Firms that clean plazas, campuses and shopping streets keep telling us they can't staff the early sweeping round. I want a small battery street sweeper that drives itself, follows a set route, empties itself and goes back to its dock. We'd build 50 a year. The customers' own fitters will maintain it, so ordinary tools and standard wear parts, please. Aim for a build cost of €40,000 each, and no more than €30,000 of tooling in total.

It should clean a path at least 1.3 m wide, run at 8 km/h and turn round in a lane 5.5 m wide. It has to climb short ramps of 1 in 5 when full and park in a bay 2.8 m long, 1.7 m wide and 1.6 m high. Some plazas sit on car parks, so 750 kg at most, with a full load and full water. It carries 100 kg of sweepings, at least 60 litres before it has to empty, and 45 litres of water against dust. Expect leaves, grit, 8 mm stones and the odd 66 mm drinks can. It tips into a pit that is flush with the paving. Rain is normal, from 0 to 40 °C.

Our docks and batteries are 48 V. Keep the rated load to 4.3 kW and give me three hours of sweeping on level ground. The dock has a narrow arm that reaches 0.6 m out, with a G3/4 water coupling 250 mm above the ground and two-pole charge contacts at 330 mm, both on the centreline. There will be people about: from full speed on wet paving it must stop before it reaches someone in front of it, and that mustn't depend on the driving computer. There must be a stop button anyone can find.

# The design

**What the brief loads onto the machine**

I estimate 470 kg empty. With 100 kg of sweepings and 55 kg allowed for a full tank that is 625 kg; I size for 650 kg, or 1.6 kN a wheel. A 1 in 5 ramp needs 6,377 N × 0.196 for the climb plus 2% rolling resistance, about 1,375 N. On a 252 mm tyre that is 347 Nm.

**Turning, sweeping and driving: the options**

| Choice | Option | At the brief's limits | Verdict |
|---|---|---|---|
| Steering, 27° mean lock | front wheels only | 7.3 m circle over the brushes | too wide |
| | all four wheels | 4.6 m circle | taken |
| Pick-up | suction mouth 1.3 m wide | 1.3 kW × 1.3/0.51 = 3.3 kW for the fan alone | breaks 4.3 kW with a 2 kW drive |
| | two disc brushes feeding a 510 mm mouth | 1.3 kW fan, 0.3 kW brushes | taken |
| Drive | a motor in each rear wheel | two motors, inverters and brakes | costs more |
| | one motor, 30:1 reducer and differential | one of each | taken |
| Shell | 1.5 mm steel | 11.8 kg/m² | heavy |
| | 4 mm thermoformed ABS | 4.2 kg/m², simple tools | taken |

The wheelbase is 1,230 mm and the track 1,040 mm. The undeflected brushes span 1,465 mm and leave 449 mm between them. The mouth overlaps that gap by 31 mm a side.

**A frame two rails deep**

Half the laden weight at mid-wheelbase, with a shock factor of 2.5, bends each side by 3,188 × 1.23/4 × 2.5 = 2.45 kNm. The 60 × 40 × 3 upper rail alone would see 268 MPa, above S235's yield. A 40 × 40 × 3 lower rail, 225 mm below it and tied by posts, cuts that to about 75 MPa, local bending included.

The 65 kg battery lies low across the middle and slides out sideways behind a locked box. Body, tank, fan and electronics stand on a separate frame of 25 mm tube.

**What each axis needs and gets**

| Axis | Needs | Gets |
|---|---|---|
| Traction, both wheels | 347 Nm on the ramp | 450 Nm peak, 180 continuous; half shafts good for 300 each |
| Kingpin, standing still | 0.8 × 1,594 N × 79 mm = 101 Nm | 140 Nm straight ahead, 100 at full lock; twice that at peak |
| Brush | 70 N × 0.5 × 0.255 m = 9 Nm | 10 Nm, 20 peak |
| Mouth lift | 9 kg × 9.81 m/s² × 0.44 m = 39 Nm | 210 Nm |
| Hopper tip | load 226 Nm, hopper about 60 | 2 × 3 kN × 0.167 m = 1,000 Nm |
| Fan | 0.25 m³/s × 2.6 kPa = 650 W of air | 2.4 Nm at 5,000 rpm, 1.26 kW |

Equal parallel wishbones, sealed ball joints and bought hub units serve all four corners, so one knuckle and one steering arm fit everywhere.

**Getting a stone, and a can, into the hopper**

An 8 mm stone falls at about 23 m/s. The 100 mm hose runs at 0.25/0.00785 = 32 m/s. The hood is open to 78 mm behind a slit rubber flap, so a 66 mm can gets in. The mouth rides on two castors, with the hood's edges 38 mm clear of the road. A 3.6 m² filter hangs in the top of the hopper, so shaken dust falls on the load.

Tipped by 55°, the hopper floor slopes at 46°. Its lip is then 504 mm high and 60 mm behind the rear scanner's shelf. That suits a flush pit and avoids a lifting frame.

**Brushes that meet kerbs**

Each brush hangs on a parallel link and floats, so its own 70 N presses the bristles down and follows their wear. A light spring lets a kerb push the arm inward by 30°. A strong one lets it fold back by 20° when it runs into something.

**Stopping without the computer**

The safety scanner, stop buttons and pressure-sensitive edges open a two-channel relay. It drops both contactors, blocks motor torque and applies all brakes. The scanner looks 2.6 m ahead, which is 2.2 m beyond the bristles. From 8 km/h I expect to stop in 1.0 m on wet paving, or 1.75 m on the motor brake alone.

Up to 1 km/h, which the relay reads for itself, it shortens the field to 0.3 m. That ends short of a ramp or the dock, but also 84 mm behind the bristles' front, so the safety edges guard the rest. The bristles lead the brush guards' edges by about 2,056 − 1,977 = 79 mm, so they touch someone first.

The rear stop button is 1.3 m up, where the roof's crown hides it from the front. Each roof wing therefore carries another beside the nose, wired in series with it.

**Pieces, materials and processes for 50 a year**

| Family | Material | Process and what it asks |
|---|---|---|
| Rails, cross members, body frame | S235 | sawn square, drilled, welded, powder coated |
| Lugs, deck, boxes, bumper | S235 | laser, bent; open bend reliefs |
| Wishbones, steering arms | S355 | laser; eyes turned and welded to the wishbones |
| Knuckles | aluminium 7075-T6 | milled in four set-ups |
| Hopper, tailgate, mouth | stainless 304 | laser, bent, TIG welded |
| Filter box, scroll, duct | aluminium 5052 | laser, bent, welded |
| Brush guards | aluminium 3003 | spun |
| Side, end and roof panels | ABS | thermoformed, routed; draft, room to grow |
| Pod, cap, wings, grips | PA12 | printed, painted |
| Tank | HDPE | rotationally moulded |
| Skirts, flap | EPDM | cut from sheet |

A side panel grows about 5 mm over 30 K. One screw at its front post fixes it, and its hooks slide on the rails.

**Bought parts, cables and hoses**

Motor, reducer, racks, actuators, hubs, brakes, dampers, battery, sensors and brushes are bought. Cables run along deck and frame through grommets. The hopper's cables cross on its pivot axis, so they twist rather than stretch. Brake hoses loop to the knuckles. The dock's water and charge connections face forward, above the 210 mm high safety scanner.

**Assembly and service**

1. Weld and coat the frames.
2. Fit the rear drive, racks and corners.
3. Fit mouth, battery, power units and end boxes.
4. Bolt on the body frame, then tank, fan and electronics.
5. Pin in the hopper; fit brushes, shell, side boxes and wheels.

One screw releases a side panel, with or without power. Behind the two are fuses, controller, hose and pump. Every screw actuator can be cranked by hand.

**Check against the brief**

| Target | Verdict |
|---|---|
| Path 1.3 m | reach met: 1.37 m over the lowest bristles; the strips between them and the mouth to be tested |
| 8 km/h | met: 85 rpm at the wheel, motor at 2,550 of 3,000 rpm |
| 5.5 m lane | met by geometry: 4.6 m |
| 1 in 5 ramp | peak torque met, 450 Nm against 347, but not yet for how long; the safety edge clears by 23 mm at level trim, about 10 with only the tank full. When the wheels reach its foot, the scanner sees the ramp 0.95 − 0.44 = 0.51 m ahead, or 0.43 with only the tank full. The 2.6 m field would stop the machine before that, so the computer slows to 1 km/h 2.5 m before the foot and keeps to it until all wheels are on the ramp. The 0.3 m field then ends at least 0.13 m short of the ramp. Coming down, the level paving enters the 2.6 m field likewise, so the machine keeps to 1 km/h until all wheels are off the ramp; its nose dips on the springs there, which may use up the safety edge's clearance. To be tested: wet grip, and that field and clearance both up and down; if the edge touches, its bumper must sit higher |
| Bay 2.8 × 1.7 × 1.6 m | met: 2.50 × 1.47 × 1.41 m |
| 750 kg | 625 kg estimated; to be weighed |
| 100 kg, 60 litres | 100 kg met by the tip's torque; about 67 litres at the level sensor, but only if the load lies level. To be tested: if it heaps under the inlet, the sensor must move |
| 45 litres of water | not yet sure: the tank holds about 52 and its level switch reaches 30 mm down, which leaves 52 − 9 × 30/55 = 47, or 45.6 if the moulding comes out 1% small, and less with a thick wall; one that reached 55 mm down might stop the filling near 43. To be tested; if it falls short, the tank must be taller |
| Leaves, grit, 8 mm stones | air speed suffices; to be tested |
| Drinks can | to be tested: one lying across the 100 mm throat must turn; if it jams, the funnel must be reshaped |
| Flush pit | height and reach met; sticky loads to be tested |
| 48 V, 4.3 kW | 48 V met; power missed by the nameplates: 4.1 kW of drives and about 0.25 of the rest make 4.35. The racks and brake unit work briefly, so the buyer must say whether they count in full; if so, the inverter must cap the motor. The real draw is to be tested |
| Three hours | to be tested: 7.68 kWh allows 2.56 kW on average, and I expect about 2.3. A tenth held back or lost with age uses up that margin; then the battery must grow |
| Dock | connections met: both at the given heights, within 0.49 m of the bristles' front. The safety scanner also sees the dock, whose body stands about 0.5 m ahead of it at the end, so the machine approaches at 1 km/h on the 0.3 m field; to be tested |
| Drives itself | computer, lidar and cameras fitted; to be tested |
| Stop for people | scanner and relay fitted; distances to be tested |
| Stop button anyone can find | met: one at the rear and one on each wing beside the nose, all 1.3 m up. From the front, where the roof's crown hides the rear one, the wings' are 0.66 m behind the bristles' front, within an arm's reach |
| Rain, 0 to 40 °C | to be tested |
| Fitters, ordinary tools | met for most wear parts: screws, pins and clips; standard tyres, hubs and castors. Gaskets, lamps and the ultrasonic sensors are bonded in and harder to change |
| €40,000, €30,000 tooling | not costed; served by the single drive, shared corners, sawn tube and thermoforming. Parts and moulds need quotes before release |

Weak spots, open until mended or agreed with the buyer, whose answer isn't in yet:
- Climbs steeper than about 5° exceed the motor's continuous torque; its maker must say how long it holds 347 Nm at the wheels.
- At full lock the wheels of an axle differ by 7°, where 16° would be ideal, so tyres scrub.
- Brushes must be lifted before a steep ramp, and their bristles still drag on it.
- Up to 1 km/h the turning bristles can touch someone before a safety edge stops the machine. The relay must stop the brushes there, or an edge must lead the bristles; neither is in the model yet.
- Road springs reach about 740 MPa at full bump; their life needs a test.
- The tailgate may swing only with the hopper tipped 12° to 16°. Part open beyond about 18°, its panel would hit the rear scanner, so the sweeping controller must enforce this.
- The rear scanner has no hood, so its window needs wiping.

design.py (build123d, millimetres) builds the pieces and their assembly, and ends with product, the parts list, where each made piece names the folder of its shop programs. Part 1 of 6:

FILE: design.py
"""Driverless street sweeper with four-wheel steering. x to its right, y forward, z up; the origin is on the ground under the rear axle."""

import contextlib
import functools
from math import acos, asin, atan, atan2, cos, degrees, dist, hypot, radians, sin, sqrt, tan

from build123d import *


# ---- Running gear
WHEELBASE, TRACK = 1230, 1040
MIDDLE = WHEELBASE / 2
TYRE_R, TYRE_W = 252, 145
RIM_R, BEAD_R, RIM_W, RIM_OFFSET = 181, 165, 114, 35  # rim 13 x 4.5J ET35
STUD_CIRCLE, WHEEL_WEB = 100, 5  # hub face 4 x M12 on PCD 100
SPOKE_CLOCK = 15
STEERED, LOCK, BUMP = 8.5, 27, 30
KINGPIN_X, PIVOT_X, BALL_Z = 460, 240, 92  # equal parallel wishbones; the ball studs clear the drive joint's boot and its band
ARM = KINGPIN_X - PIVOT_X
ARM_T, ARM_EYES, EYE_D, EYE_L, BUSH_D, SLEEVE_D, SLEEVE_L = 10, (-130, 70), 30, 46, 24, 16, 50  # rubber bushes take up the welding error
FORK_GAP = SLEEVE_L + 1  # as bent; the bolt draws the cheeks onto the sleeve
BALL_BOLTS, STUD_SEAT, STUD_HOLE = ((-36, 14), (-36, -14)), 24, 12.2  # ball joint flange; ball centre to its stud's shoulder
EAR_T, WEB_X, KNUCKLE_HALF = 12, (30, 52), 62
KNUCKLE_TOP = BALL_Z - STUD_SEAT
HUB_PILOT, HUB_BOLTS, CALIPER_BOLTS, LEVER_BOLTS = 64, 66, (53, 16), (41, 50)
HUB_FACE = TRACK / 2 + RIM_OFFSET - KINGPIN_X - 5
LEVER_TIP, LEVER_T, LEVER_THREAD = (-46, 150), 10, 26  # steering arm; on its stop the inner wheel is still 16 degrees short of the linkage's dead centre
LOCK_STOP_AT, LOCK_STOP_SIZE, LOCK_STOP_T = 104, (58, 38), 10  # along the steering arm's inner edge; length and depth
STUD_CONE, FINE = 18, 1.5
RACK_Y, RACK_HALF, RACK_LUGS = 150, 220, 95
RACK_Z = TYRE_R + KNUCKLE_TOP + LEVER_T / 2
DAMPER_Y, DAMPER_FOOT, DAMPER_HEAD = -62, (365, TYRE_R - BALL_Z + 30), (250, 415)  # (x, z)
DAMPER_L = dist(DAMPER_FOOT, DAMPER_HEAD)
ROAD_SPRING = {"wire": 9, "outer": 56, "active_coils": 7, "free_length": 172, "fitted_length": 150, "ends": "closed"}
SPRING_FOOT = DAMPER_L - 32 - ROAD_SPRING["fitted_length"]
AXLE_BEARERS, AXLE_FEET, AXLE_RATIO = 97, (-70, 60, 125), 30
PIN_D, PIN_HOLE, LUG_T, LUG_GAP = 10, 10.2, 5, 20  # all clevises

# ---- Chassis frame
RAIL_X, RAIL_W, RAIL_H, RAIL_WALL = 190, 40, 60, 3
RAIL_ENDS = (-270, 1535)
UPPER_Z, LOWER_Z = 415, 190
RAIL_TOP, RAIL_UNDER, RAIL_OUT = UPPER_Z + RAIL_H / 2, UPPER_Z - RAIL_H / 2, RAIL_X + RAIL_W / 2
FLOOR_Z, KEEL_Z = LOWER_Z + RAIL_W / 2, LOWER_Z - RAIL_W / 2
END_MEMBERS = (RAIL_ENDS[0] + RAIL_W / 2, RAIL_ENDS[1] - RAIL_W / 2)
BAY = (MIDDLE - 200, MIDDLE + 200)
POST_T = 4
DECK_T, DECK_HALF, DECK_Y = 2.5, 325, (-162, 1160)
DECK_Z = RAIL_TOP + DECK_T

SKIN = 4
HALF_W = 445
LEAN = 15  # of the upper facets
SHOULDER = ((-430, 1145), (1400, 1118))  # (y, z) of the upper crease
BELLY_ROWS = ((-480, 800), (-70, 742), (340, 682), (750, 630), (1160, 606), (1570, 604))  # (y, z) of the soft lower crease
BELLY_FOOT = (335, 440)  # (x, z) to which the belly tucks in
SILL_X, SILL_Z = 343, 455
TAIL_EDGE = ((-390, 790), (-432, 1160))
NOSE_EDGE = ((1520, 650), (1458, 1146))
TAIL_BEVEL, NOSE_BEVEL = 13, 45
CHIN_Y, HEEL_Y = 1110, -92
SIDE_OUTLINE = [TAIL_EDGE[1], TAIL_EDGE[0], (HEEL_Y, SILL_Z, 30), (CHIN_Y, SILL_Z, 60), NOSE_EDGE[0], NOSE_EDGE[1], (1405, 1150), (1340, 1190, 200),
                (1185, 1260, 600), (990, 1324, 250), (640, 1320, 3000), (355, 1299, 20), (105, 1164, 20)]
VENT_FIRST, VENT_PITCH, VENT_COUNT, VENT_SIZE = (648, 1254), (104, -30), (5, 3), (82, 15)
INSET_OUTLINE = [(750, 1112), (744, 1040), (988, 792), (1452, 794), (1413, 1106)]
DASH_FIRST, DASH_PITCH, DASH_SIZE = (845, 1083), 142, (128, 14)
GRIP_AT, GRIP_SIZE = (492, 886), (220, 26)
SONARS, SONAR_HOLE = ((560, 600), (1135, 594)), 19  # (y, z)
ROOF_ROWS = ((-470, 1120, 2), (-270, 1243, 14), (-70, 1305, 22), (230, 1348, 24), (580, 1374, 21), (900, 1376, 17), (1100, 1338, 14), (1300, 1250, 10), (1500, 1118, 3))  # y, edge height, crown
SEAM_GAP, SEAM_BOND = 6, 0.17  # between a side panel and the roof's skirt; the adhesive line of a striker in that gap
ROOF_FOOT, ROOF_INSET, ROOF_EDGE_R = 1150, SKIN + SEAM_BOND + SEAM_GAP, 18
ROOF_NOTCH, ROOF_NOTCH_TOP = (380, 560, 1137, 42), 1273  # frees the vents
POD_Y, POD_HALF = (-424, -260, -112), (126, 101)
POD_TOP, POD_CAMERA_Z = (1268, 1316, 1321), 1203
CAP_Y, CAP_TOP, CAP_PITCH, CAP_CANT = 72, 1398, 5, 45
CAP_SIZE, CAP_FOOT, CAP_DEPTH = (216, 262), (130, 170), 18
WING_Y, WING_X, WING_CHORD = 1400, (290, 600), 64
WING_TOP, WING_UNDER, WING_CAMERA_X, WING_STOP_X = 1252, 1192, 545, 356
LAMP_Z, LAMP_HALF, LAMP_Y = (1097, 1149), 424, -422.5
TAIL_LIGHT_X, TAIL_LIGHT_Z, TAIL_LIGHT_SIZE = 118, 1126, (160, 14)
TAIL_FOOT, TAIL_LEAN, TAIL_L, TAIL_HALF = (-161, 535), 24.5, 615, 424  # the rear panel, from its foot at (y, z)
TAIL_RECESS = (927, 1078, 408, 17)  # foot, head, half width, depth
PLATE_Z, PLATE_SIZE, REFLECTOR_W = 862, (610, 96), 108
BOX_HALF, BOX_Z, BOX_ENDS = 275, (168.5, 446.5), (-295, 1556.5)
BOX_T, BOX_R, BOX_SCREWS = 1.5, 8, (-120, 120)
SIDE_BOX_X, SIDE_BOX_HALF, SIDE_BOX_Z = 450, 221.5, (150, 433, 545)
SIDE_BOX_DEPTH, SIDE_BOX_SLOPE = 160, 24
REAR_STRIP, SIDE_STRIP = (414, 313), (330, 296)  # length, height
REAR_LOCK, SIDE_LOCK = (-61, 345), (509, 359)
CHARGE_FLAP_AT, CHARGE_FLAP_SIZE = (178, 226), (156, 88)
SHELF_Z, SHELF_SIZE = 405, (112, 78, 24)
ROOF_CABLE_HOLES, ROOF_CABLE_D = ((352, WING_Y), (-352, WING_Y)), 44  # they also pass the nuts of the wings' stop buttons
ROOF_HAND_HOLES = ((150, 120, 20, (0, -335)), (84, 110, 20, (0, CAP_Y)))  # to the nuts and plugs in the pod and the cap
ROOF_STAYS = {"Rear roof stay": (374, -290), "Middle roof stay": (340, 320), "Front roof stay": (374, 1352)}
ROOF_SCREWS = [(side * x, y) for x, y in list(ROOF_STAYS.values())[::2] for side in (1, -1)]
ROOF_HOLES, ROOF_SPACER = (13, 13, 19, 19), (10, 1.9, 6)  # the rear screws' spacers locate the roof, and it grows forward round the front ones
SEAM_CATCHES, SEAM_MAGNET = ((260, 1205), (500, 1278), (900, 1296), (1200, 1210)), (25, 8)  # (y, z) where a side panel's top is drawn onto the roof
NOSE_HALF, NOSE_HEIGHT, NOSE_RECESS = 392, 498, (140, 470, 370, 10)
BOND = 0.1  # adhesive line; plastics on metal take an elastic polyurethane, whose thicker line isn't drawn

TALL_LUG, SHORT_LUG = DAMPER_HEAD[0] - RAIL_OUT, 25
PINS = {"Clevis pin": (PIN_D, 30.4), "Tailgate pin": (PIN_D, 44.6), "Swing pin": (16, 56.4), "Long swing pin": (16, 62.4), "Hopper pin": (16, 54.2),
        "Long stud": (PIN_D, 19.6, 15, 5), "Short stud": (PIN_D, 19.6, 7, 5), "Lift stud": (PIN_D, 19.6, 22, 5)}  # diameter, grip, and a stud's foot and collar
OUTRIGGER_L, OUTRIGGER_SCREWS = 200, (315, 390)
TRAY_HALF, TRAY_T = (425, 178), 2
BATTERY_SIZE, BATTERY_BOLTS = (770, 336, 165), (800, 160)

# ---- Body frame of 25 x 25 tube
TUBE, TUBE_WALL = 25, 2
TUBE_SLEEVE, BEARER_SLEEVE = 10.2, 16  # holes for the sleeves, welded in and dressed flush, that keep a bolt from crushing its tube
RIVET_NUTS = {5: (7, 1, 11), 6: (9, 1.5, 14)}  # outside, wall, length
LEG_Y, PAD_T, FOOT_T, FOOT_BOLT = (520, 790, 1030), 10, 5, 36
BEARER_Z, BEARER_Y, WEB_T = 662.5, (388, 1508), 3
CROSS_Y, CROSS_Z = (400.5, 790, 1048, 1380), BEARER_Z + TUBE
SHELF_TOP = CROSS_Z + TUBE / 2
FRAME_X, WAIST_Z, CANT_Z = 420, 850, 1045
POST_Y, CANT_Y, WAIST_END = (CROSS_Y[0], CROSS_Y[1], CROSS_Y[3]), (-405, 1426), -365
LAMP_TUBE_Y, LAMP_GROMMET = -395, 12
PANEL_HOOKS = [(-320, CANT_Z), (490, CANT_Z), (1195, CANT_Z), (-250, WAIST_Z)]  # they slide along the rails as the panel grows
PANEL_SCREW, PANEL_HOLE, PANEL_LIFT = (POST_Y[2], 830), 6, 10  # one screw, sunk in the inset and through a magnet; without it the panel lifts off
PANEL_MAGNETS = [(130, CANT_Z), (-180, WAIST_Z), *[(y, 750) for y in POST_Y[:2]], PANEL_SCREW]
PANEL_PLUG_Z = 950  # on the middle post; a panel's only lead hangs in a loop that lets it stand 400 off before it is unplugged
NOSE_POST_X, NOSE_POST_V, NOSE_RAIL_V = RAIL_X + TUBE, (8, 460), 405
CHIN_ROOT, CHIN_KNEE, CHIN_END, CHIN_T = 1128, 1476, 1513, 2
CHIN_SCREW_Y = (1108, 1496)
STAY_T, STAY_W, STAY_R, ROOF_WASHER_T, WASHER_T = 3, 30, 6, 2.5, 1.5

# ---- Front face, as heights up the panel
LIDAR_V, NOSE_CAMERA_V, VISOR_SCREW_V = 260, 350, (175, 440)
HEADLAMPS, HEADLAMP_SIZE, NOSE_SONARS = (586, 345), (100, 36), (520, 70)

# ---- Hopper and tailgate as (y, z)
TIP, TAILGATE_SWING, TAILGATE_AFTER = 55, 75, 12
HOPPER_PIVOT, HOPPER_HALF = (-130, 500), 310
HOPPER_LIP, HOPPER_SUMP, HOPPER_BROW, HOPPER_FRONT = (-300, 750), (310, 650), (-345, 1040), 367  # tipped, the lip stands 60 behind the rear scanner's shelf
HOPPER_T, FLOOR_T, GASKET_T, GASKET_GAP = 1.5, 2, 10, 7
PORT_GASKET_T = 20  # soft foam at both air ports, squeezed by 7: it stays shut with the flanges 3 off and the actuators 1 off
HOPPER_EYE, HOPPER_FORK, HOPPER_LUG_T = (34, 22, 35), 38, 8  # outside, bore, length; the fork leaves room for the welding error
TIP_EYE, TIP_CLOSED = (60, 612), 385  # with the actuators on their end switches, their eyes are screwed in or out until the port gaskets sit right
TIP_NECK, TIP_SHANK = 30, 54  # from the eye's middle to the rod's end and to its own; it adjusts 6 each way
TIP_BASE = (TIP_EYE[0] + sqrt(TIP_CLOSED ** 2 - (TIP_EYE[1] - DECK_Z - TALL_LUG) ** 2), DECK_Z + TALL_LUG)
REST_AT, REST_D, BUFFER_SIZE, BUFFER_SQUEEZE = (150, 345), 20, (30, 30), 4
BUFFER_STAND = 10  # above its rest; it is then screwed up to the hopper, 6 each way, and locked
DOOR_HINGE, DOOR_EYE, DOOR_BASE = (-328, 1051), (-240, 945), (100, 945)
CHEEK_X, CHEEK_T, HINGE_D, HINGE_L = 314, 4, 22, 40
LEVEL_SENSOR, BAFFLE_Y = (230, 860), 150  # full is 70 below the filter

# ---- Filter, hung in the hopper's top, and the way of its clean air
FILTER_AT, FILTER_SIZE, FILTER_DEPTH, FILTER_RIM, FILTER_FLANGE = (-72, -90), 360, 110, 16, 5
FILTER_LID, FILTER_LID_T, FILTER_KNOBS = (596, 424, 52), 2.5, (556, 240)
CHANNEL_X, CHANNEL_Y, CHANNEL_Z, CHANNEL_MOUTH = 132, -160, 914, (140, 262, -150, 100)
OUTLET_AT, OUTLET_SIZE, SHAKER_LEAD, SMALL_GROMMET = (217, 973), (154, 104), (230, 1000), 8.5

# ---- Air path and water
DUCT_Y, DUCT_D, INLET_Z, HOSE_R = 932, 100, 940, 250  # 32 m/s; a 10 mm stone falls at 26
RISER_Z, CUFF, COLLAR_BARE = (380, 510), 40, 30
MOUTH_SIZE, MOUTH_Y, MOUTH_TOP, MOUTH_T, MOUTH_HEM = (510, 256), 980, 80, 2, 38  # no steel hangs below the hem
DRAG_PIVOT, DRAG_EYE_X, DRAG_T, DRAG_NOSE = (1420, 145), 115, 6, 40  # the trailing arm
MOUTH_LIFT, MOUTH_ROLL = (-3, 9), 5  # degrees; the rollers go 27 down and 82 up
ROLL_AT, ROLL_RIB_T = (1072, DRAG_PIVOT[1] - (DRAG_T + EYE_D) / 2), 6
MOUTH_PIN_Y, MOUTH_LUG, MOUTH_FLOAT = WHEELBASE - RACK_Y + RAIL_W / 2 + TALL_LUG, 55, 40
SKIRT_SCREW_Z, SKIRT_SCREWS, SKID_SCREWS, SKIRT_T = 48, (-225, -90, 90, 225), (-70, 70), 4
SKIRT_WEAR = 8  # a skirt is let down so far in its slots
FLAP_SCREW_Z, FLAP_HEM, FLAP_T, FLAP_FINGER = 93, 16, 3, 85
ROLLER_R, ROLLER_W, CASTOR_AT, CASTOR_TRAIL = 40, 26, (340, 930), 30
CASTOR_TOP, CASTOR_STEM, CASTOR_SEAT, CASTOR_ARM_T = 104, 45, 118, 4  # two nuts on the stem set the mouth's height, 8 each way
FUNNEL_Y, FUNNEL_WING, FUNNEL_TURN, FUNNEL_R = DUCT_Y - DUCT_D / 2 - HOPPER_T, 230, 55, 2
THROAT_L, THROAT_SCREWS = 80, (-22, 22)  # as wide as the hose, so that all the air sweeps the road under the spigot
BULKHEAD_Y, BULKHEAD_T, BULKHEAD_BOLTS = CROSS_Y[0] - TUBE / 2, 3, (-60, 130, 330)
FAN_AT, FAN_OUTLET, FAN_TOP = (222, 893), (68, 179), 205
EXHAUST_X, EXHAUST_Y, EXHAUST_TOP, EXHAUST_T, EXHAUST_GAP, EXHAUST_FOAM = 280, (544, 1120), 1270, 2, 10.5, 15
BULKHEAD_ROWS = (CROSS_Z, CANT_Z + TUBE)
FILTER_BOX, FAN_SCREWS = (284, 320, 160), (252, 288)
SCROLL_W, SCROLL_R, FAN_PLATE_T, IMPELLER_R = 80, (140, 155, 160), 4, 125
TANK_SIZE, TANK_WALL, STRAP_X = (660, 276, 320), 5, 260
PAD_FREE, PAD_GAP = 15, 10  # foam between the tank and the steel takes up the moulding's 1% and its growth in the heat
TANK_STOP_X = TANK_SIZE[0] / 2 + PAD_GAP + TUBE / 2 - 2
TANK_Y = (CROSS_Y[2] + CROSS_Y[3]) / 2

# ---- Brushes; (u, z) is measured along the arm from its swing axis
SWING_AT, ARM_ANGLE, BRUSH_REACH, BRUSH_TILT = (RAIL_X, 1600), 35, 352, 6
BRUSH_R, BLOCK_R, GUARD_R, BRUSH_MOTOR_D = 255, 92, 152, 90
BLOCK_W, GUARD_W, BRUSH_MOTOR_TOP = (104, 122), (188, 214), 295  # up the brush's axis from the bristle tips
SWING, BREAKAWAY = 30, 20  # an arm gives inward to a kerb, and rearward to what it runs into
LINK_L, LINK_DROP, BRUSH_LIFT, BRUSH_FLOAT = 160, 18, (-45, 100), 50  # the head's travel, and the slot in its actuator's eye
POST_U, POST_Z, LINK_Z, SWING_EYES = 30, (218, 388), (290, 350), (250, 345)
LIFT_BASE, LIFT_TIP = (POST_U, 240), (227, 282)
BAR = (30, 20)
SWING_BUSH_L = 50
BRACKET_T, BRACKET_BOLTS, SPRING_ANCHOR, SPRING_LEVER = 6, 70, (125, 10), (42, 45)
JAW_GAP = SWING_EYES[1] - SWING_EYES[0] + SWING_BUSH_L + 0.6
BREAKAWAY_HOOK, PEG_AT, PEG_D = (-56, 65), (-29, -12), 10  # (outward, forward) of the swing axis
NOZZLE_R, NOZZLE_CLOCK, NOZZLE_HOLE = 108, 45, 16.5  # on the guard, toward the front

# ---- Turned sleeves: outside, bore and length. Bushes are pressed in 0.08 tight, which closes their bores as much
SLEEVES = {"Wishbone eye": (EYE_D, BUSH_D, EYE_L), "Swing bush": (BUSH_D + 0.08, PINS["Swing pin"][0] + 0.2, SWING_BUSH_L),
           "Hopper eye": HOPPER_EYE, "Hopper bush": (HOPPER_EYE[1] + 0.08, PINS["Hopper pin"][0] + 0.3, HOPPER_EYE[2] + 0.6),
           "Hinge knuckle": (HINGE_D, PIN_HOLE, HINGE_L)}

# ---- Screw actuators: closed length, stroke, tube diameter
ACTUATORS = {"Tip": (TIP_CLOSED, 210, 46), "Tailgate": (335, 180, 36), "Mouth": (165, 65, 34), "Brush": (172, 75, 34)}

# ---- Electrics. Boxed units: centre (x, y), size, and whether the lid is finned
CASE_AT, CASE_SIZE, CASE_T = (-245, 602), (290, 440, 100), 2
DECK_UNITS = {"Traction inverter": ((0, 20), (190, 140, 70), True), "Power box": ((0, 310), (200, 120, 80), False),
              "Converter 24 V": ((0, 530), (200, 100, 55), True), "Converter 12 V": ((0, 710), (140, 80, 40), True), "Fuse block": ((0, 843), (80, 44, 40), False),
              "Brake unit": ((-268, 640), (70, 180, 110), False), "Water pump": ((268, 900), (70, 160, 75), False), "Water valve": ((268, 680), (44, 60, 65), False)}
CASE_UNITS = {"Driving computer": ((-288, 725), (124, 100, 60), True), "Router": ((-168, 735), (50, 70, 28), False),
              "Vehicle controller": ((-290, 602), (120, 56, 36), False), "Safety relay": ((-170, 602), (56, 46, 56), False)}
BOARD_AT, BOARD_SIZE, BOARD_HOLES, STANDOFF_L = (-250, 480), (220, 120), [(u, v) for u in (-104, 0, 104) for v in (-54, 54)], 10
BOARD_T = 1.6
ACTUATOR_PLUGS = ("left tailgate", "right tailgate", "left tip", "right tip", "mouth lift", "left lift", "right lift")
BOARD_PLUGS = {**{name: (20 * k - 80, 40) for k, name in enumerate((*ACTUATOR_PLUGS, "fan", "CAN"))}, "supply": (-90, -30),
               **{name: (u, -40) for name, u in (("left brush", -50), ("right brush", -20), ("pump", 14), ("valve", 34), ("shaker", 54), ("tank level", 72), ("hopper level", 88))}}


# ======== Features that the pieces share
X, Y, Z = Vector(1, 0, 0), Vector(0, 1, 0), Vector(0, 0, 1)
ADD, CUT, KEEP = Mode.ADD, Mode.SUBTRACT, Mode.INTERSECT
SIDES = (1, -1)


def plan(z=0):
    """Sketch plane (x, y); depth runs up."""
    return Plane.XY.offset(z)


def flank(x=0):
    """Sketch plane (y, z); depth runs to the right."""
    return Plane.YZ.offset(x)


def across(y=0):
    """Sketch plane (x, z); depth runs rearward."""
    return Plane.XZ.offset(-y)


def outline(corners):
    """A face from corners (u, v) or (u, v, radius)."""
    points, runs = [Vector(c[0], c[1]) for c in corners], []
    for k, corner in enumerate(corners):
        here = points[k]
        if len(corner) < 3 or not corner[2]:
            runs.append([here])
            continue
        back, on = (points[k - 1] - here).normalized(), (points[(k + 1) % len(points)] - here).normalized()
        half = acos(back.dot(on)) / 2
        reach, rise = corner[2] / tan(half), corner[2] / sin(half) - corner[2]
        runs.append([here + back * reach, here + (back + on).normalized() * rise, here + on * reach])
    edges = []
    for run, following in zip(runs, runs[1:] + runs[:1]):
        if len(run) == 3:
            edges.append(Edge.make_three_point_arc(*run))
        if (run[-1] - following[0]).length > 1e-6:
            edges.append(Edge.make_line(run[-1], following[0]))
    return Face(Wire(edges))


def span(u0, u1, v0, v1, radius=0):
    return [(u0, v0, radius), (u1, v0, radius), (u1, v1, radius), (u0, v1, radius)]


def oblong(width, height, radius=0, at=(0, 0)):
    return span(at[0] - width / 2, at[0] + width / 2, at[1] - height / 2, at[1] + height / 2, radius)


def both_sides(half):
    """Corners mirrored about u = 0."""
    return [*half, *[(-c[0], *c[1:]) for c in reversed(half)]]


def grid(width, height, at=(0, 0)):
    return [(at[0] + i * width / 2, at[1] + k * height / 2) for i in SIDES for k in SIDES]


def ring(diameter, count, start=0, at=(0, 0)):
    return [(at[0] + diameter / 2 * cos(radians(start + 360 * k / count)), at[1] + diameter / 2 * sin(radians(start + 360 * k / count))) for k in range(count)]


def swung(point, angle, about=(0, 0)):
    u, v, a = point[0] - about[0], point[1] - about[1], radians(angle)
    return about[0] + u * cos(a) - v * sin(a), about[1] + u * sin(a) + v * cos(a)


def solve(function, low, high):
    """Where the function passes zero."""
    for _ in range(60):
        middle = (low + high) / 2
        low, high = (middle, high) if function(middle) * function(low) > 0 else (low, middle)
    return low


def pad(plane, corners, depth, mode=ADD):
    """Extrudes an outline."""
    extrude(plane * outline(corners), depth, dir=plane.z_dir, mode=mode)


def boss(plane, centres, diameter, depth, mode=ADD):
    """Extrudes circles."""
    extrude([plane * Pos(u, v) * Face(Wire.make_circle(diameter / 2)) for u, v in centres], depth, dir=plane.z_dir, mode=mode)


def holes(plane, centres, diameter, depth):
    boss(plane, centres, diameter, depth, CUT)


def turned(profile, mode=ADD, on=Plane.XY):
    """Revolves corners (radius, z) about the plane's normal."""
    revolve(on * (Plane.XZ * outline(profile)), Axis(on.origin, on.z_dir), mode=mode)


def blend(sections, mode=ADD, ruled=True):
    """Lofts through (plane, corners) pairs."""
    add(Solid.make_loft([(plane * outline(corners)).outer_wire() for plane, corners in sections], ruled), mode=mode)


def fold(plane, start, end, angle, gauge, radius):
    """Adds a bend along an edge of the wall that lies on the plane, to the left of start-end; a positive angle folds up.
    Returns the plane of the next wall: u along the edge from its middle, v away from the bend."""
    a, b = plane.from_local_coords(start), plane.from_local_coords(end)
    along, up = (b - a).normalized(), plane.z_dir
    axis = Axis(a + up * (gauge + radius if angle > 0 else -radius), along if angle > 0 else -along)
    revolve(Face(Wire.make_polygon([a, b, b + up * gauge, a + up * gauge])), axis, abs(angle))
    spin = Axis((0, 0, 0), axis.direction)
    return Plane(axis.position + ((a + b) / 2 - axis.position).rotate(spin, abs(angle)), along, up.rotate(spin, abs(angle)))


def pan(width, height, gauge, radius, relief=1):
    """A sheet of these outside sizes on z = 0, with a bend up along each edge. Returns the planes and half lengths of the +x, +y, -x and -y walls."""
    u, v = width / 2 - gauge - radius, height / 2 - gauge - radius
    a, b = u - relief, v - relief
    pad(plan(), both_sides([(a, -v), (a, -b), (u, -b), (u, b), (a, b), (a, v)]), gauge)
    edges = (((u, b), (u, -b)), ((-a, v), (a, v)), ((-u, -b), (-u, b)), ((a, -v), (-a, -v)))
    return [(fold(plan(), *edge, 90, gauge, radius), dist(*edge) / 2) for edge in edges]


def strip(plane, width, gauge, radius, *runs):
    """A bent strip: flat length, then angle (or angle and radius) and flat length in turn. Returns the plane of each flat."""
    planes = [plane]
    for k in range(0, len(runs), 2):
        pad(planes[-1], span(-width / 2, width / 2, 0, runs[k]), gauge)
        if k + 1 < len(runs):
            angle, inside = runs[k + 1] if isinstance(runs[k + 1], tuple) else (runs[k + 1], radius)
            planes.append(fold(planes[-1], (-width / 2, runs[k]), (width / 2, runs[k]), angle, gauge, inside))
    return planes


def pair(distance, v=0):
    return [(distance / 2, v), (-distance / 2, v)]


CENTRE = [(0, 0)]


# ======== Standard parts
PITCH = {3: 0.5, 4: 0.7, 5: 0.8, 6: 1, 8: 1.25, 10: 1.5, 12: 1.75, 16: 2}
CLEAR = {3: 3.4, 4: 4.5, 5: 5.5, 6: 6.6, 8: 9, 10: 11, 12: 13}
FLATS = {4: 7, 5: 8, 6: 10, 8: 13, 10: 16, 12: 18, 16: 24}
HEADS = {"ISO4762": {3: (5.5, 3), 4: (7, 4), 5: (8.5, 5), 6: (10, 6), 8: (13, 8), 10: (16, 10)},
         "ISO7380": {4: (7.6, 2.2), 5: (9.5, 2.75), 6: (10.5, 3.3)},
         "ISO4017": {8: (13, 5.3), 10: (16, 6.4), 12: (18, 7.5)}}
LOCK_NUTS = {4: (3.2, 5), 5: (4.7, 6.2), 6: (5.2, 7), 8: (6.8, 9.2), 10: (8.4, 11.4), 12: (10.8, 14.4), 16: (14.8, 19.6)}


def hexagon(flats):
    return ring(flats / cos(radians(30)), 6)


def make_screw(standard, d, length):
    width, height = HEADS[standard][d]
    with BuildPart() as screw:
        turned([(0, 0), (d / 2, 0), (d / 2, 0.5 - length), (d / 2 - 0.5, -length), (0, -length)])
        if standard == "ISO4017":
            pad(plan(), hexagon(width), height)
        else:
            crown = [(width / 2, height, d / 10)] if standard == "ISO4762" else [(width / 2, height * 0.3), (d * 0.4, height)]
            turned([(0, 0), (width / 2, 0), *crown, (0, height)])
            pad(plan(height), hexagon(d * (0.8 if standard == "ISO4762" else 0.62)), -height * 0.55, CUT)
    return screw.part


def make_lock_nut(d):
    body, height = LOCK_NUTS[d]
    with BuildPart() as nut:
        pad(plan(), hexagon(FLATS[d]), body)
        turned([(0, body), (FLATS[d] * 0.47, body), (FLATS[d] * 0.4, height), (0, height)])
        holes(plan(), CENTRE, d, height)
    return nut.part


def make_plain_nut(d, flats, height):
    with BuildPart() as nut:
        pad(plan(), hexagon(flats), height)
        holes(plan(), CENTRE, d, height)
    return nut.part


def make_flange_nut():
    with BuildPart() as nut:
        turned([(0, 0), (13, 0), (13, 1.8), (8, 3.5), (0, 3.5)])
        pad(plan(), hexagon(FLATS[12]), 13)
        holes(plan(), CENTRE, 12, 13)
    return nut.part


WHEEL_CONE = [(0, 0), (9, 0), (9 - 4 * tan(radians(30)), -4), (0, -4)]  # 60 degree seat, DIN 74361


def make_wheel_nut():
    with BuildPart() as nut:
        turned(WHEEL_CONE)
        pad(plan(), hexagon(19), 12)
        holes(plan(12), CENTRE, 12, -16)
    return nut.part


CLINCH = {4: (5.4, 7.9, 2), 5: (6.4, 8.7, 2), 6: (8.7, 11, 4)}  # shank, body, height


def make_clinch_nut(d):
    shank, body, height = CLINCH[d]
    with BuildPart() as nut:
        turned([(d / 2, -0.9), (shank / 2, -0.9), (shank / 2, 0), (body / 2, 0), (body / 2, height), (d / 2, height)])
    return nut.part


CLIPS = {10: (8, 16, 1), 16: (12, 23, 1.3)}  # DIN 6799 by shaft: groove, outside, thickness


def make_clip(shaft):
    groove, outside, thickness = CLIPS[shaft]
    with BuildPart() as clip:
        boss(plan(), CENTRE, outside, thickness)
        holes(plan(), CENTRE, groove, thickness)
        pad(plan(), span(0, outside, -groove * 0.42, groove * 0.42), thickness, CUT)
    return clip.part


# ======== Pieces of simple form
def pin_profile(d, grip, head=4, collar=2.5):
    """A headed pin with a DIN 6799 groove; it points to -z."""
    r, (groove, _, thickness) = d / 2 - 0.03, CLIPS[d]
    start, end = -grip - 0.4, -grip - 0.5 - thickness
    return [(0, head), (d / 2 + collar - 0.5, head), (d / 2 + collar, head - 0.5), (d / 2 + collar, 0), (r, 0), (r, start),
            (groove / 2, start), (groove / 2, end), (r, end), (r, end - 2.5), (r - 1, end - 3.5), (0, end - 3.5)]


def make_pin(*sizes):
    with BuildPart() as pin:
        turned(pin_profile(*sizes))
    return pin.part


def make_sleeve(outer, bore, length, edge=0.5):
    """A turned sleeve about its middle, with a lead-in at each edge."""
    r0, r1, h = bore / 2, outer / 2, length / 2
    with BuildPart() as sleeve:
        turned([(r0, edge - h), (r0 + edge, -h), (r1 - edge, -h), (r1, edge - h), (r1, h - edge), (r1 - edge, h), (r0 + edge, h), (r0, h - edge)])
    return sleeve.part


def make_pipe(outer, wall, length):
    with BuildPart() as pipe:
        turned(span(outer / 2 - wall, outer / 2, 0, length))
    return pipe.part


def make_tube(width, height, wall, length, upright=(), level=(), top=(), under=()):
    """Box tube along y, about its middle. Holes are (y, diameter): through upright, through level, or in one wall."""
    with BuildPart() as tube:
        pad(across(length / 2), oblong(width, height, 1.5 * wall), length)
        pad(across(length / 2), oblong(width - 2 * wall, height - 2 * wall, 0.5 * wall), length, CUT)
        for y, d in upright:
            holes(plan(-height), [(0, y)], d, 2 * height)
        for y, d in level:
            holes(flank(-width), [(y, 0)], d, 2 * width)
        for way, taps in ((1, top), (-1, under)):
            for y, d in taps:
                holes(plan(), [(0, y)], d, way * height)
    return tube.part


def make_plate(corners, thickness, *drilling, windows=()):
    """A flat plate about its middle plane; drilling is (centres, diameter) pairs."""
    face = plan(-thickness / 2)
    with BuildPart() as plate:
        pad(face, corners, thickness)
        for centres, diameter in drilling:
            holes(face, centres, diameter, thickness)
        for window in windows:
            pad(face, window, thickness, CUT)
    return plate.part


def lug_outline(height, width=28, flare=3):
    """A clevis lug: the pin at the origin, its foot at x = -height."""
    r = width / 2
    return [(-height, -r - flare), (r, -r, r - 2), (r, r, r - 2), (-height, r + flare)]


def make_lug(height, hole=PIN_HOLE, width=28, thickness=LUG_T, flare=3):
    return make_plate(lug_outline(height, width, flare), thickness, (CENTRE, hole))


def make_spring(spring):
    return make_pipe(spring["outer"], spring["wire"], spring["fitted_length"])


# ======== Shell. The panels share the vehicle's origin, as their tools do.
def shoulder_z(y):
    (y0, z0), (y1, z1) = SHOULDER
    return z0 + (z1 - z0) * (y - y0) / (y1 - y0)


def facet_x(y, z, inset):
    return HALF_W - (z - shoulder_z(y)) * tan(radians(LEAN)) - inset / cos(radians(LEAN))


def end_plane(edge, way, inset=0):
    """The rear (way -1) or front (way 1) face: u across, v up from the lower crease, depth outward."""
    (y0, z0), (y1, z1) = edge
    return Plane((0, y0, z0), X * -way, Vector(0, z1 - z0, y0 - y1) * way).offset(-inset)


TAIL, NOSE = end_plane(TAIL_EDGE, -1), end_plane(NOSE_EDGE, 1)


def side_section(y, crease, inset):
    """Belly, flat flank, rounded shoulder and leaning upper facet."""
    a, b, c = Vector(HALF_W, y, crease + 30), Vector(HALF_W, y, crease - 30), Vector(BELLY_FOOT[0], y, BELLY_FOOT[1])
    steps = [k / 8 for k in range(9)]
    ways = [((b - a) * (1 - t) + (c - b) * t) * 2 for t in steps]
    belly = [a * (1 - t) ** 2 + b * 2 * t * (1 - t) + c * t * t + Y.cross(way.normalized()) * inset for t, way in zip(steps, ways)]
    radius = 16
    centre = Vector(HALF_W - radius, y, shoulder_z(y) - radius * tan(radians(LEAN / 2)))
    arc = [centre + Vector(cos(radians(t)), 0, sin(radians(t))) * (radius - inset) for t in (0, LEAN / 2, LEAN)]
    back = [arc[2], Vector(facet_x(y, 1350, inset), y, 1350), Vector(300, y, 1380 - inset), Vector(300, y, 415 + inset), belly[-1]]
    return Wire([Edge.make_spline(belly, [ways[0], ways[-1]], parameters=steps, scale=False), Edge.make_line(belly[0], arc[0]),
                 Edge.make_three_point_arc(*arc), *[Edge.make_line(p, q) for p, q in zip(back, back[1:])]])


@functools.cache
def side_body(inset=0):
    """The right side as a solid, bevelled toward tail and nose."""
    body = Solid.make_loft([side_section(y, crease, inset) for y, crease in BELLY_ROWS])
    for face, bevel in ((TAIL, TAIL_BEVEL), (NOSE, NOSE_BEVEL)):
        x, out, section = HALF_W + 0.1 - inset, -bevel - inset * tan(radians(22.5)), Plane(face.origin, X, X.cross(face.z_dir)).offset(-1000)
        body = body.cut(Solid.extrude(section * outline([(x, out - 20), (x, out, 14 - inset), (x - 300, out + 300), (x + 50, out + 300), (x + 50, out - 20)]), section.z_dir * 2000))
    return body.solid()


def on_surface(body, start, way):
    """The plane that touches a body where a line from outside meets it."""
    point, normal = min(body.find_intersection_points(Axis(start, way)), key=lambda hit: (hit[0] - Vector(start)).length)
    return Plane(point, Y.cross(normal), normal)


def sonar_seats():
    return [on_surface(side_body(), (600, y, z), -X) for y, z in SONARS]


def vent_slots():
    (w, h), slots = VENT_SIZE, []
    for column in range(VENT_COUNT[0]):
        for row in range(VENT_COUNT[1]):
            y, z = VENT_FIRST[0] + column * VENT_PITCH[0], VENT_FIRST[1] + row * VENT_PITCH[1]
            slots.append([(y - w / 2 + 10, z - h / 2, 3.5), (y + w / 2 - 10, z - h / 2, 3.5), (y + w / 2, z + h / 2, 3.5), (y - w / 2, z + h / 2, 3.5)])
    return slots


def side_windows():
    """Openings behind the marker lamp and the grip."""
    return [oblong(3 * DASH_PITCH + DASH_SIZE[0] + 16, 26, 4, (DASH_FIRST[0] + 1.5 * DASH_PITCH, DASH_FIRST[1])), oblong(*GRIP_POCKET, 4, GRIP_AT)]


@functools.cache
def make_right_panel():
    with BuildPart() as panel:
        add(side_body())
        pad(flank(SILL_X), SIDE_OUTLINE, 200, KEEP)
        add(side_body(SKIN), mode=CUT)
        extrude([flank(380) * outline(c) for c in vent_slots() + side_windows()], 80, dir=X, mode=CUT)
        holes(flank(HALF_W + 1), [PANEL_SCREW], PANEL_HOLE, -SKIN - 2)
        for seat in sonar_seats():
            holes(seat.offset(5), CENTRE, SONAR_HOLE, -15)
    return panel.part


def make_left_panel():
    return mirror(make_right_panel(), Plane.YZ)


def on_facet(y, z):
    return Vector(facet_x(y, z, SKIN), y, z)


FACET = Plane(on_facet(0, 1200), on_facet(1, 1200) - on_facet(0, 1200), (on_facet(1, 1200) - on_facet(0, 1200)).cross(on_facet(0, 1201) - on_facet(0, 1200)))
SEAL_W, SEAL_T = 8, 10


def make_roof_seal():
    """A soft sponge strip inside a side panel's upper edge, squeezed by 3.8 on the roof's skirt."""
    edge = [(*SIDE_OUTLINE[7][:2], 0), *SIDE_OUTLINE[8:-1], (*SIDE_OUTLINE[-1][:2], 20), (TAIL_EDGE[1][0] + 40, TAIL_EDGE[1][1], 0)]
    upper, lower = ([(*tuple(FACET.to_local_coords(on_facet(y, z - drop)))[:2], radius) for y, z, radius in edge] for drop in (1, 1 + SEAL_W))
    return make_plate(upper + lower[::-1], SEAL_T)


def make_seam_striker():
    """Bonded inside a side panel. A magnet behind the roof's skirt draws it onto the skirt, so its thickness sets the seal's gap."""
    return make_plate(oblong(44, 22, 4), SEAM_GAP)


def make_seam_magnet():
    with BuildPart() as magnet:
        boss(plan(), CENTRE, *SEAM_MAGNET)
    return magnet.part


def roof_profile():
    """Rows at even steps: y, edge height, crown and slope."""
    curve, rows = Edge.make_spline([Vector(crown, y, z) for y, z, crown in ROOF_ROWS], parameters=[row[0] for row in ROOF_ROWS]), []
    for k in range(15):
        point, way = curve.position_at(k / 14), curve.tangent_at(k / 14)
        rows.append((point.Y, point.Z, point.X, way.Z / way.Y))
    return rows


def roof_section(y, edge, crown, slope, inset):
    """A crowned top between two leaning skirts, with rounded edges."""
    half, small = facet_x(y, edge, ROOF_INSET), ROOF_EDGE_R - inset
    large = (half ** 2 + crown ** 2) / (2 * crown)
    hub = Vector(0, y, edge + crown - large - inset * hypot(1, slope))
    ray = lambda angle: Vector(sin(angle), 0, cos(angle))
    centre = lambda angle: hub + ray(angle) * (large - small)
    meet, skirt = solve(lambda a: centre(a).X - facet_x(y, centre(a).Z, ROOF_INSET + ROOF_EDGE_R), 0, 0.3), radians(90 - LEAN)
    right = [*[centre(meet) + ray(a) * small for a in (meet, (meet + skirt) / 2, skirt)], Vector(facet_x(y, 1060 - inset, ROOF_INSET + inset), y, 1060 - inset)]
    left = [Vector(-p.X, y, p.Z) for p in right]
    return Wire([Edge.make_three_point_arc(left[0], hub + Z * large, right[0]), Edge.make_three_point_arc(*right[:3]), Edge.make_line(*right[2:]),
                 Edge.make_line(right[3], left[3]), Edge.make_line(left[3], left[2]), Edge.make_three_point_arc(*left[2::-1])])


@functools.cache
def roof_body(inset=0):
    return Solid.make_loft([roof_section(*row, inset) for row in roof_profile()])


def on_roof(x, y):
    return on_surface(roof_body(), (x, y, 1600), -Z)


def roof_notch(side):
    x, start, end, radius = ROOF_NOTCH
    return span(side * x, side * (x + 110), start, end, radius)


def roof_corners():
    """The corners are cropped to follow the side panels' bevels."""
    ends = ((HALF_W - NOSE_BEVEL - 8, NOSE_EDGE[1][0], 1), (HALF_W - TAIL_BEVEL - 10, TAIL_EDGE[1][0], -1))
    return [[(side * (x - 20), y + 20 * way), (side * (x + 70), y - 70 * way), (side * (x + 70), y + 20 * way)] for x, y, way in ends for side in SIDES]


def make_roof():
    with BuildPart() as roof:
        add(roof_body())
        pad(plan(ROOF_FOOT), oblong(1200, 4000), 400, KEEP)
        add(roof_body(SKIN), mode=CUT)
        extrude([plan(ROOF_NOTCH_TOP) * outline(roof_notch(side)) for side in SIDES], -150, dir=Z, mode=CUT)
        extrude([plan(ROOF_FOOT - 1) * outline(corner) for corner in roof_corners()], 100, dir=Z, mode=CUT)
        holes(plan(ROOF_FOOT), ROOF_CABLE_HOLES, ROOF_CABLE_D, 300)
        for opening in ROOF_HAND_HOLES:
            pad(plan(ROOF_FOOT), oblong(*opening), 300, CUT)
        for (x, y), diameter in zip(ROOF_SCREWS, ROOF_HOLES):
            holes(on_roof(x, y).offset(2), CENTRE, diameter, -8)
    return roof.part


def pod_sections(wall):
    foot, head = POD_HALF
    ys, tops = (POD_Y[0] + wall, POD_Y[1], POD_Y[2] - wall), (POD_TOP[0] + wall * tan(POD_SLOPE), *POD_TOP[1:])
    return [(across(y), both_sides([(foot - wall, ROOF_FOOT), (head - wall, top - wall, 9 - wall)])) for y, top in zip(ys, tops)]


POD_SLOPE = atan2(POD_TOP[1] - POD_TOP[0], POD_Y[1] - POD_Y[0])
POD_LID = 4 * cos(POD_SLOPE)
STOP_SEAT = Plane((0, POD_Y[0] + 30 * cos(POD_SLOPE), POD_TOP[0] + 30 * sin(POD_SLOPE)), X, (0, -sin(POD_SLOPE), cos(POD_SLOPE)))


def pod_shell(start, end, wall):
    with BuildPart() as pod:
        blend(pod_sections(0))
        blend(pod_sections(wall), CUT)
        pad(plan(POD_TOP[1] - 2), oblong(184, 14, 5, (0, POD_Y[1] + 8)), 7)  # drip rib
        add(roof_body(-BOND), mode=CUT)
        holes(across(POD_Y[0] + 5), [(0, POD_CAMERA_Z)], 22.4, 6)
        holes(STOP_SEAT.offset(1), CENTRE, 22.4, -7)  # 22 mm pilot device hole, IEC 60947-5-1
        pad(across(end), oblong(400, 4000), end - start, KEEP)
    return pod.part


def make_sensor_pod():
    return pod_shell(POD_Y[0] - 1, POD_Y[1], 4)


def make_pod_fairing():
    return pod_shell(POD_Y[1], POD_Y[2] + 1, 6)


CAP_RIM = Plane((0, CAP_Y, CAP_TOP), X, (0, -sin(radians(CAP_PITCH)), cos(radians(CAP_PITCH))))


def make_roof_cap():
    """A flared tray round the antenna; its own frame is canted, as it stands across the printer's room."""
    (w, l), (foot_w, foot_l) = CAP_SIZE, CAP_FOOT
    with BuildPart() as cap:
        blend([(CAP_RIM, oblong(w, l, 24)), (CAP_RIM.offset(-12), oblong(w, l, 24)), (CAP_RIM.offset(-70), oblong(foot_w, foot_l, 20))])
        blend([(CAP_RIM, oblong(w - 16, l - 16, 18)), (CAP_RIM.offset(-CAP_DEPTH), oblong(w - 34, l - 34, 16))], CUT)
        blend([(CAP_RIM.offset(-CAP_DEPTH - 4), oblong(w - 44, l - 44, 16)), (CAP_RIM.offset(-71), oblong(foot_w - 22, foot_l - 22, 12))], CUT)
        add(roof_body(-BOND), mode=CUT)
        holes(CAP_RIM, CENTRE, 16.4, -40)
        holes(Plane(CAP_RIM.offset(4 - CAP_DEPTH).origin, X, -CAP_RIM.y_dir), [(-60, 0), (60, 0)], 5, l)  # drains
    return mirror(cap.part, Plane.YZ.rotated((0, CAP_CANT / 2, 0)))


def wing_profile(wall):
    root, tip = WING_X
    return [(root + wall, ROOF_FOOT - wall), (375 - wall, ROOF_FOOT - wall), (405 - wall, WING_UNDER + wall, 12), (tip - 22 - wall, WING_UNDER + wall, 14 - wall),
            (tip - wall, WING_TOP - wall, 8 - wall), (root + 30 + wall, WING_TOP - wall, 20 - wall)]


@functools.cache
def make_right_wing():
    with BuildPart() as wing:
        pad(across(WING_Y + WING_CHORD / 2), wing_profile(0), WING_CHORD)
        fillet([e for f in wing.faces().filter_by(Axis.Y) for e in f.edges() if e.center().Z > ROOF_FOOT + 1], 6)
        pad(across(WING_Y + WING_CHORD / 2 - 4), wing_profile(4), WING_CHORD - 8, CUT)
        add(roof_body(-BOND), mode=CUT)
        holes(plan(WING_UNDER - 1), [(WING_CAMERA_X, WING_Y)], 22.4, 6)
        holes(plan(WING_TOP + 1), [(WING_STOP_X, WING_Y)], 22.4, -6)
    return wing.part


def make_left_wing():
    return mirror(make_right_wing(), Plane.YZ)


def recess(face, foot, head, half, depth, inset):
    """A sunk field whose 45 degree walls ease into the face and the floor; foot and head are measured up the face."""
    ease, sections = 2.5, []
    for out, down, lean in ((ease, 0, 11.25), (-ease / sqrt(2), ease / sqrt(2), 33.75), (ease / sqrt(2) - depth, depth - ease / sqrt(2), 33.75), (-depth - ease, depth, 11.25)):
        grow, sink = swung((0, inset / cos(radians(11.25))), -lean)
        sections.append((face.offset(-down - sink), oblong(2 * (half + out + grow), head - foot + 2 * (out + grow), depth + 6 + out + grow, (0, (foot + head) / 2))))
    blend(sections, CUT)


@functools.cache
def tail_body(inset=0):
    """The rear face, lying on its chord."""
    (y0, z0), heel = TAIL_EDGE[0], end_plane(((HEEL_Y, SILL_Z), TAIL_EDGE[0]), -1, inset)
    top, low = TAIL.from_local_coords((0, 330, -inset)), heel.from_local_coords((0, 70))
    knee = TAIL.origin - (TAIL.z_dir + heel.z_dir) * inset / (1 + TAIL.z_dir.dot(heel.z_dir))
    with BuildPart() as body:
        pad(flank(-450), [(top.Y, top.Z), (knee.Y, knee.Z, 24 - inset), (low.Y, low.Z), (low.Y, top.Z)], 900)
        recess(TAIL, TAIL_RECESS[0] - z0, TAIL_RECESS[1] - z0, *TAIL_RECESS[2:], inset)
    return TAIL_CHORD.to_local_coords(body.part)


TAIL_CHORD = Plane((0, *TAIL_FOOT), X, -Y).rotated((TAIL_LEAN, 0, 0))


def tail_outline():
    return both_sides([(362, 0, 8), (406, 175, 800), (TAIL_HALF, 272, 300), (TAIL_HALF, TAIL_L, 5)])


def make_rear_panel():
    with BuildPart() as panel:
        add(tail_body())
        pad(plan(), tail_outline(), 400, KEEP)
        add(tail_body(SKIN), mode=CUT)
    return panel.part

@functools.cache
def nose_body(inset=0):
    """The front face on its own plane, with a sunk field for the visor."""
    with BuildPart() as body:
        pad(plan(-inset), span(-NOSE_HALF - 25, NOSE_HALF + 25, -25, NOSE_HEIGHT + 25), inset - 30)
        recess(Plane.XY, *NOSE_RECESS, inset)
    return body.part


LIDAR_WINDOW = oblong(112, 52, 8, (0, LIDAR_V))
LIDAR_SCREWS, VISOR_SCREWS = grid(136, 40, (0, LIDAR_V)), grid(2 * NOSE_POST_X, VISOR_SCREW_V[1] - VISOR_SCREW_V[0], (0, sum(VISOR_SCREW_V) / 2))
VISOR_HOLES = [([(0, NOSE_CAMERA_V)], 22.4), (LIDAR_SCREWS + VISOR_SCREWS, 6)]
NOSE_HOLES = [*VISOR_HOLES, (pair(*HEADLAMPS), 20), (pair(*NOSE_SONARS), SONAR_HOLE)]


def nose_outline():
    return span(-NOSE_HALF, NOSE_HALF, 0, NOSE_HEIGHT, 5)


def make_front_panel():
    with BuildPart() as panel:
        add(nose_body())
        pad(plan(1), nose_outline(), -29, KEEP)
        add(nose_body(SKIN), mode=CUT)
        for centres, diameter in NOSE_HOLES:
            holes(plan(1), centres, diameter, -30)
        pad(plan(1), LIDAR_WINDOW, -30, CUT)
    return panel.part


def dashes(play=0):
    return [oblong(DASH_SIZE[0] + play, DASH_SIZE[1] + play, 3, ((k - 1.5) * DASH_PITCH, 0)) for k in range(4)]


DASH_MIDDLE = (DASH_FIRST[0] + 1.5 * DASH_PITCH, DASH_FIRST[1])


def make_side_inset():
    with BuildPart() as inset:
        pad(plan(-1.5), [(y - DASH_MIDDLE[0], z - DASH_MIDDLE[1], 4) for y, z in INSET_OUTLINE], 3)
        for dash in dashes(0.6):
            pad(plan(-1.5), dash, 3, CUT)
        holes(plan(-1.5), [(PANEL_SCREW[0] - DASH_MIDDLE[0], PANEL_SCREW[1] - DASH_MIDDLE[1])], 11, 3)
    return inset.part


# ======== Chassis frame
CROSS_L = 2 * RAIL_X - RAIL_W


def make_rail(height):
    return make_tube(RAIL_W, height, RAIL_WALL, RAIL_ENDS[1] - RAIL_ENDS[0])


def make_cross_member(height, **drilling):
    return make_tube(RAIL_W, height, RAIL_WALL, CROSS_L, **drilling)


def make_pivot_post():
    """A channel that ties the rails together and carries both wishbones; v runs up from the axle's height."""
    half, reach = FORK_GAP / 2 - POST_T, PIVOT_X - RAIL_OUT - 2 * POST_T
    foot, head = -BALL_Z - 18, RAIL_TOP - TYRE_R - 12
    with BuildPart() as post:
        pad(plan(), span(-half, half, foot, head), POST_T)
        for side in SIDES:
            cheek = fold(plan(), *[(side * half, foot), (side * half, head)][::-side], 90, POST_T, POST_T)
            pad(cheek, both_sides([((head - foot) / 2, 0), ((head - foot) / 2, reach + 18, 14)]), POST_T)
            holes(cheek, [(side * ((head + foot) / 2 - z), reach) for z in (-BALL_Z, BALL_Z)], 12.4, POST_T)
    return post.part


# ======== Suspension and steering
def make_wishbone(lower):
    """x runs from the pivots to the ball joint. The upper arm is cut away round the spring and over the steering arm."""
    back, fore = ARM_EYES
    r, w = EYE_D / 2, 20
    inside = [(70, 15, 14), (55, -82, 14)] if lower else [(52, fore - w - 26, 60), (150, -8, 14), (92, -104, 30)]
    edge = [(50, fore + w, 80)] if lower else [(68, fore - 8, 60), (28, fore + w, 20)]
    corners = [(r, back - w), (108, back - 8, 60), (ARM + 27, -20, 26), (ARM + 27, 24, 26), *edge, (r, fore + w), (r, fore - w), *inside, (r, back + w)]
    return make_plate(corners, ARM_T, ([(ARM, 0)], 35), ([(ARM + u, v) for u, v in BALL_BOLTS], 8))


BALL_R = 11


def ball_socket():
    turned([(0, -16), (17, -16, 4), (17, 7), (11, 7), (9.6, 5.5), (0, 5.5)])
    Sphere(BALL_R + 0.08, mode=CUT)


def make_ball_joint_housing():
    with BuildPart() as housing:
        pad(plan(-ARM_T / 2), span(-47, 20, -24, 24, 10), -5)
        holes(plan(), BALL_BOLTS, CLEAR[8], -12)
        ball_socket()
    return housing.part


def stud_cone(on, mode=ADD):
    turned([(0, 0), (STUD_CONE / 2, 0), (0, STUD_CONE / 2)], mode, on)


def make_ball_stud(coned=False):
    with BuildPart() as stud:
        Sphere(BALL_R)
        collar = STUD_CONE / 2 if coned else 10
        turned([(0, 0), (6.5, 0), (6.5, STUD_SEAT - 8), (collar, STUD_SEAT - 3), (collar, STUD_SEAT), (6, STUD_SEAT), (6, 51), (5, 52), (0, 52)])
        if coned:
            stud_cone(plan(STUD_SEAT))
    return stud.part


ROD_END_L, TIE_THREAD = 48, 26
TIE_ROD_L = dist((KINGPIN_X + LEVER_TIP[0], LEVER_TIP[1]), (RACK_HALF, RACK_Y))


def make_rod_end_housing():
    with BuildPart() as housing:
        boss(flank(13), [(0, -3)], 19, ROD_END_L - 13)
        holes(flank(ROD_END_L), [(0, -3)], 12, -TIE_THREAD)
        ball_socket()
    return housing.part


TIE_FLATS, TIE_SHOULDER, TIE_HALF, TIE_RELIEF = 16, round(TIE_ROD_L / 2) - ROD_END_L - 14, round(TIE_ROD_L / 2) - ROD_END_L + 18, (9.6, 4)
TIE_CUT = TIE_HALF - TIE_SHOULDER - TIE_RELIEF[1]  # thread at each end, of which 18 are in the rod end


def make_tie_rod():
    """Hexagon bar with M12 at +z and M12 left-hand at -z: a sixth of a turn sets the toe by 0.2 degrees, and jam nuts keep it."""
    neck, start = TIE_RELIEF[0] / 2, TIE_SHOULDER + TIE_RELIEF[1]
    end = [(TIE_FLATS / 2 + 2, TIE_SHOULDER - 3), (TIE_FLATS / 2 - 1, TIE_SHOULDER), (neck, TIE_SHOULDER), (neck, start), (6, start), (6, TIE_HALF - 1.5), (4.5, TIE_HALF), (0, TIE_HALF)]
    with BuildPart() as rod:
        pad(plan(-TIE_HALF), hexagon(TIE_FLATS), 2 * TIE_HALF)
        turned([*end, *[(r, -z) for r, z in reversed(end)]], KEEP)
    return rod.part


EAR_OUTLINE = [(WEB_X[1], -KNUCKLE_HALF), (WEB_X[1], KNUCKLE_HALF), (WEB_X[0] - 6, KNUCKLE_HALF), (-18, 12, 18), (-18, -12, 18), (WEB_X[0] - 6, -KNUCKLE_HALF)]


def make_knuckle():
    """The kingpin is z; the hub bolts to +x."""
    inner = KNUCKLE_TOP - EAR_T
    with BuildPart() as knuckle:
        pad(plan(-KNUCKLE_TOP), EAR_OUTLINE, 2 * KNUCKLE_TOP)
        pad(across(100), span(-40, WEB_X[0], -inner, inner, 3), 200, CUT)
        holes(plan(-KNUCKLE_TOP), CENTRE, STUD_HOLE, 2 * KNUCKLE_TOP)
        holes(flank(WEB_X[0]), CENTRE, HUB_PILOT, 30)
        holes(flank(WEB_X[0]), grid(HUB_BOLTS, HUB_BOLTS), CLEAR[10], 30)
        holes(flank(WEB_X[0]), grid(2 * CALIPER_BOLTS[0], 2 * CALIPER_BOLTS[1]), CLEAR[8], 30)
        holes(plan(KNUCKLE_TOP), [(LEVER_BOLTS[0], side * LEVER_BOLTS[1]) for side in SIDES], 10, -LEVER_THREAD)
    return knuckle.part


LEVER_EDGE = ((LEVER_BOLTS[0] - 17, LEVER_BOLTS[1] - 14), (LEVER_TIP[0] - 25, LEVER_TIP[1] + 5))  # the inner one, from root to tip


def make_steering_arm():
    (u, v), (x, y) = LEVER_TIP, LEVER_BOLTS
    corners = [(x - 17, -y - 15, 10), (x + 14, -y - 15, 10), (x + 14, y + 24, 24), (u + 5, v + 24, 14), (*LEVER_EDGE[1], 14), (*LEVER_EDGE[0], 30)]
    with BuildPart() as arm:
        add(make_plate(corners, LEVER_T, ([LEVER_TIP], 12), ([(x, y), (x, -y)], CLEAR[10])))
        for way in SIDES:  # a seat on each face, as it is turned over for the other side
            stud_cone(Plane((u, v, -way * LEVER_T / 2), X, Z * way), CUT)
    return arm.part


def make_steering_stop():
    """Hangs under the upper wishbone; the steering arm meets its face, x = 0, at any height of the wheel."""
    length, depth = LOCK_STOP_SIZE
    return make_plate([(0, 0), (-length, 0), (-length, -8, 3), (-14, -depth, 6), (0, -depth, 3)], LOCK_STOP_T)


def wheel_angle(shift):
    """The rear right wheel's turn about its kingpin when the rack is moved right by shift."""
    return solve(lambda a: dist(swung(LEVER_TIP, a), (RACK_HALF + shift - KINGPIN_X, RACK_Y)) - TIE_ROD_L, -35, 35)


def rack_shift(mean):
    return solve(lambda s: (wheel_angle(-s) - wheel_angle(s)) / 2 - mean, 0, 68)


def lock_stop_place():
    """Where the rear right steering arm's edge lies on full inner lock."""
    root, tip = (Vector(*swung(corner, wheel_angle(-rack_shift(LOCK)))) for corner in LEVER_EDGE)
    along = (tip - root).normalized()
    return Plane(Vector(KINGPIN_X, 0, TYRE_R + BALL_Z - ARM_T / 2) + root + along * LOCK_STOP_AT, along.cross(Z), -along)


def make_rack_housing():
    """Rack tube, pinion and worm case, angle sensor, and the motor with its driver underneath."""
    with BuildPart() as housing:
        turned([(0, -135), (19, -135), (19, -122), (25, -120), (25, 120), (19, 122), (19, 135), (0, 135)], on=flank())
        for side in SIDES:
            pad(plan(), oblong(32, 34, 6, (side * RACK_LUGS, 0)), RAIL_UNDER - RACK_Z)
        pad(across(34), span(-10, 70, -100, 30, 24), 68)
        boss(flank(-125), [(0, -64)], 66, 120)
        boss(plan(), [(30, 0)], 40, 48)
        holes(flank(-140), CENTRE, 28, 280)
        holes(plan(RAIL_UNDER - RACK_Z), [(side * RACK_LUGS, 0) for side in SIDES], 10, -24)
    return housing.part


def make_rack_bar():
    with BuildPart() as bar:
        boss(flank(19 - RACK_HALF), CENTRE, 27.9, 2 * RACK_HALF - 38)
        pad(plan(-LEVER_T / 2), oblong(2 * RACK_HALF + 28, 26, 12), LEVER_T)
        holes(plan(-LEVER_T), pair(2 * RACK_HALF), 12, 2 * LEVER_T)
        for side in SIDES:
            stud_cone(Plane((side * RACK_HALF, 0, -LEVER_T / 2)), CUT)
    return bar.part


BUMP_ANGLE = degrees(asin(BUMP / ARM))
PISTON_Z = (90, 104)


def damper_stroke(angle):
    """How far the damper closes when its wishbone rises by the angle."""
    return DAMPER_L - dist(swung(DAMPER_FOOT, angle, (PIVOT_X, TYRE_R - BALL_Z)), DAMPER_HEAD)


def eye(z, width=LUG_GAP - 0.6):
    boss(across(width / 2), [(0, z)], 24, width)
    holes(across(width), [(0, z)], PIN_D, 2 * width)


def make_damper_body():
    """Its bore ends the wheel's travel both ways."""
    low, high = PISTON_Z[0] - damper_stroke(BUMP_ANGLE), PISTON_Z[1] - damper_stroke(-BUMP_ANGLE)
    with BuildPart() as body:
        turned([(0, 8), (9, 8), (9, 20), (17, 24), (17, 150), (6.05, 150), (6.05, high), (14, high), (14, low), (0, low)])
        eye(0)
    return body.part


def make_damper_rod():
    seat = SPRING_FOOT + ROAD_SPRING["fitted_length"]
    with BuildPart() as rod:
        turned([(0, PISTON_Z[0]), (13.95, PISTON_Z[0]), (13.95, PISTON_Z[1]), (6, PISTON_Z[1]), (6, seat - 8), (18, seat - 8), (18, seat), (28, seat), (28, seat + 3), (9, seat + 10),
                (9, DAMPER_L - 8), (0, DAMPER_L - 8)])
        eye(DAMPER_L)
    return rod.part
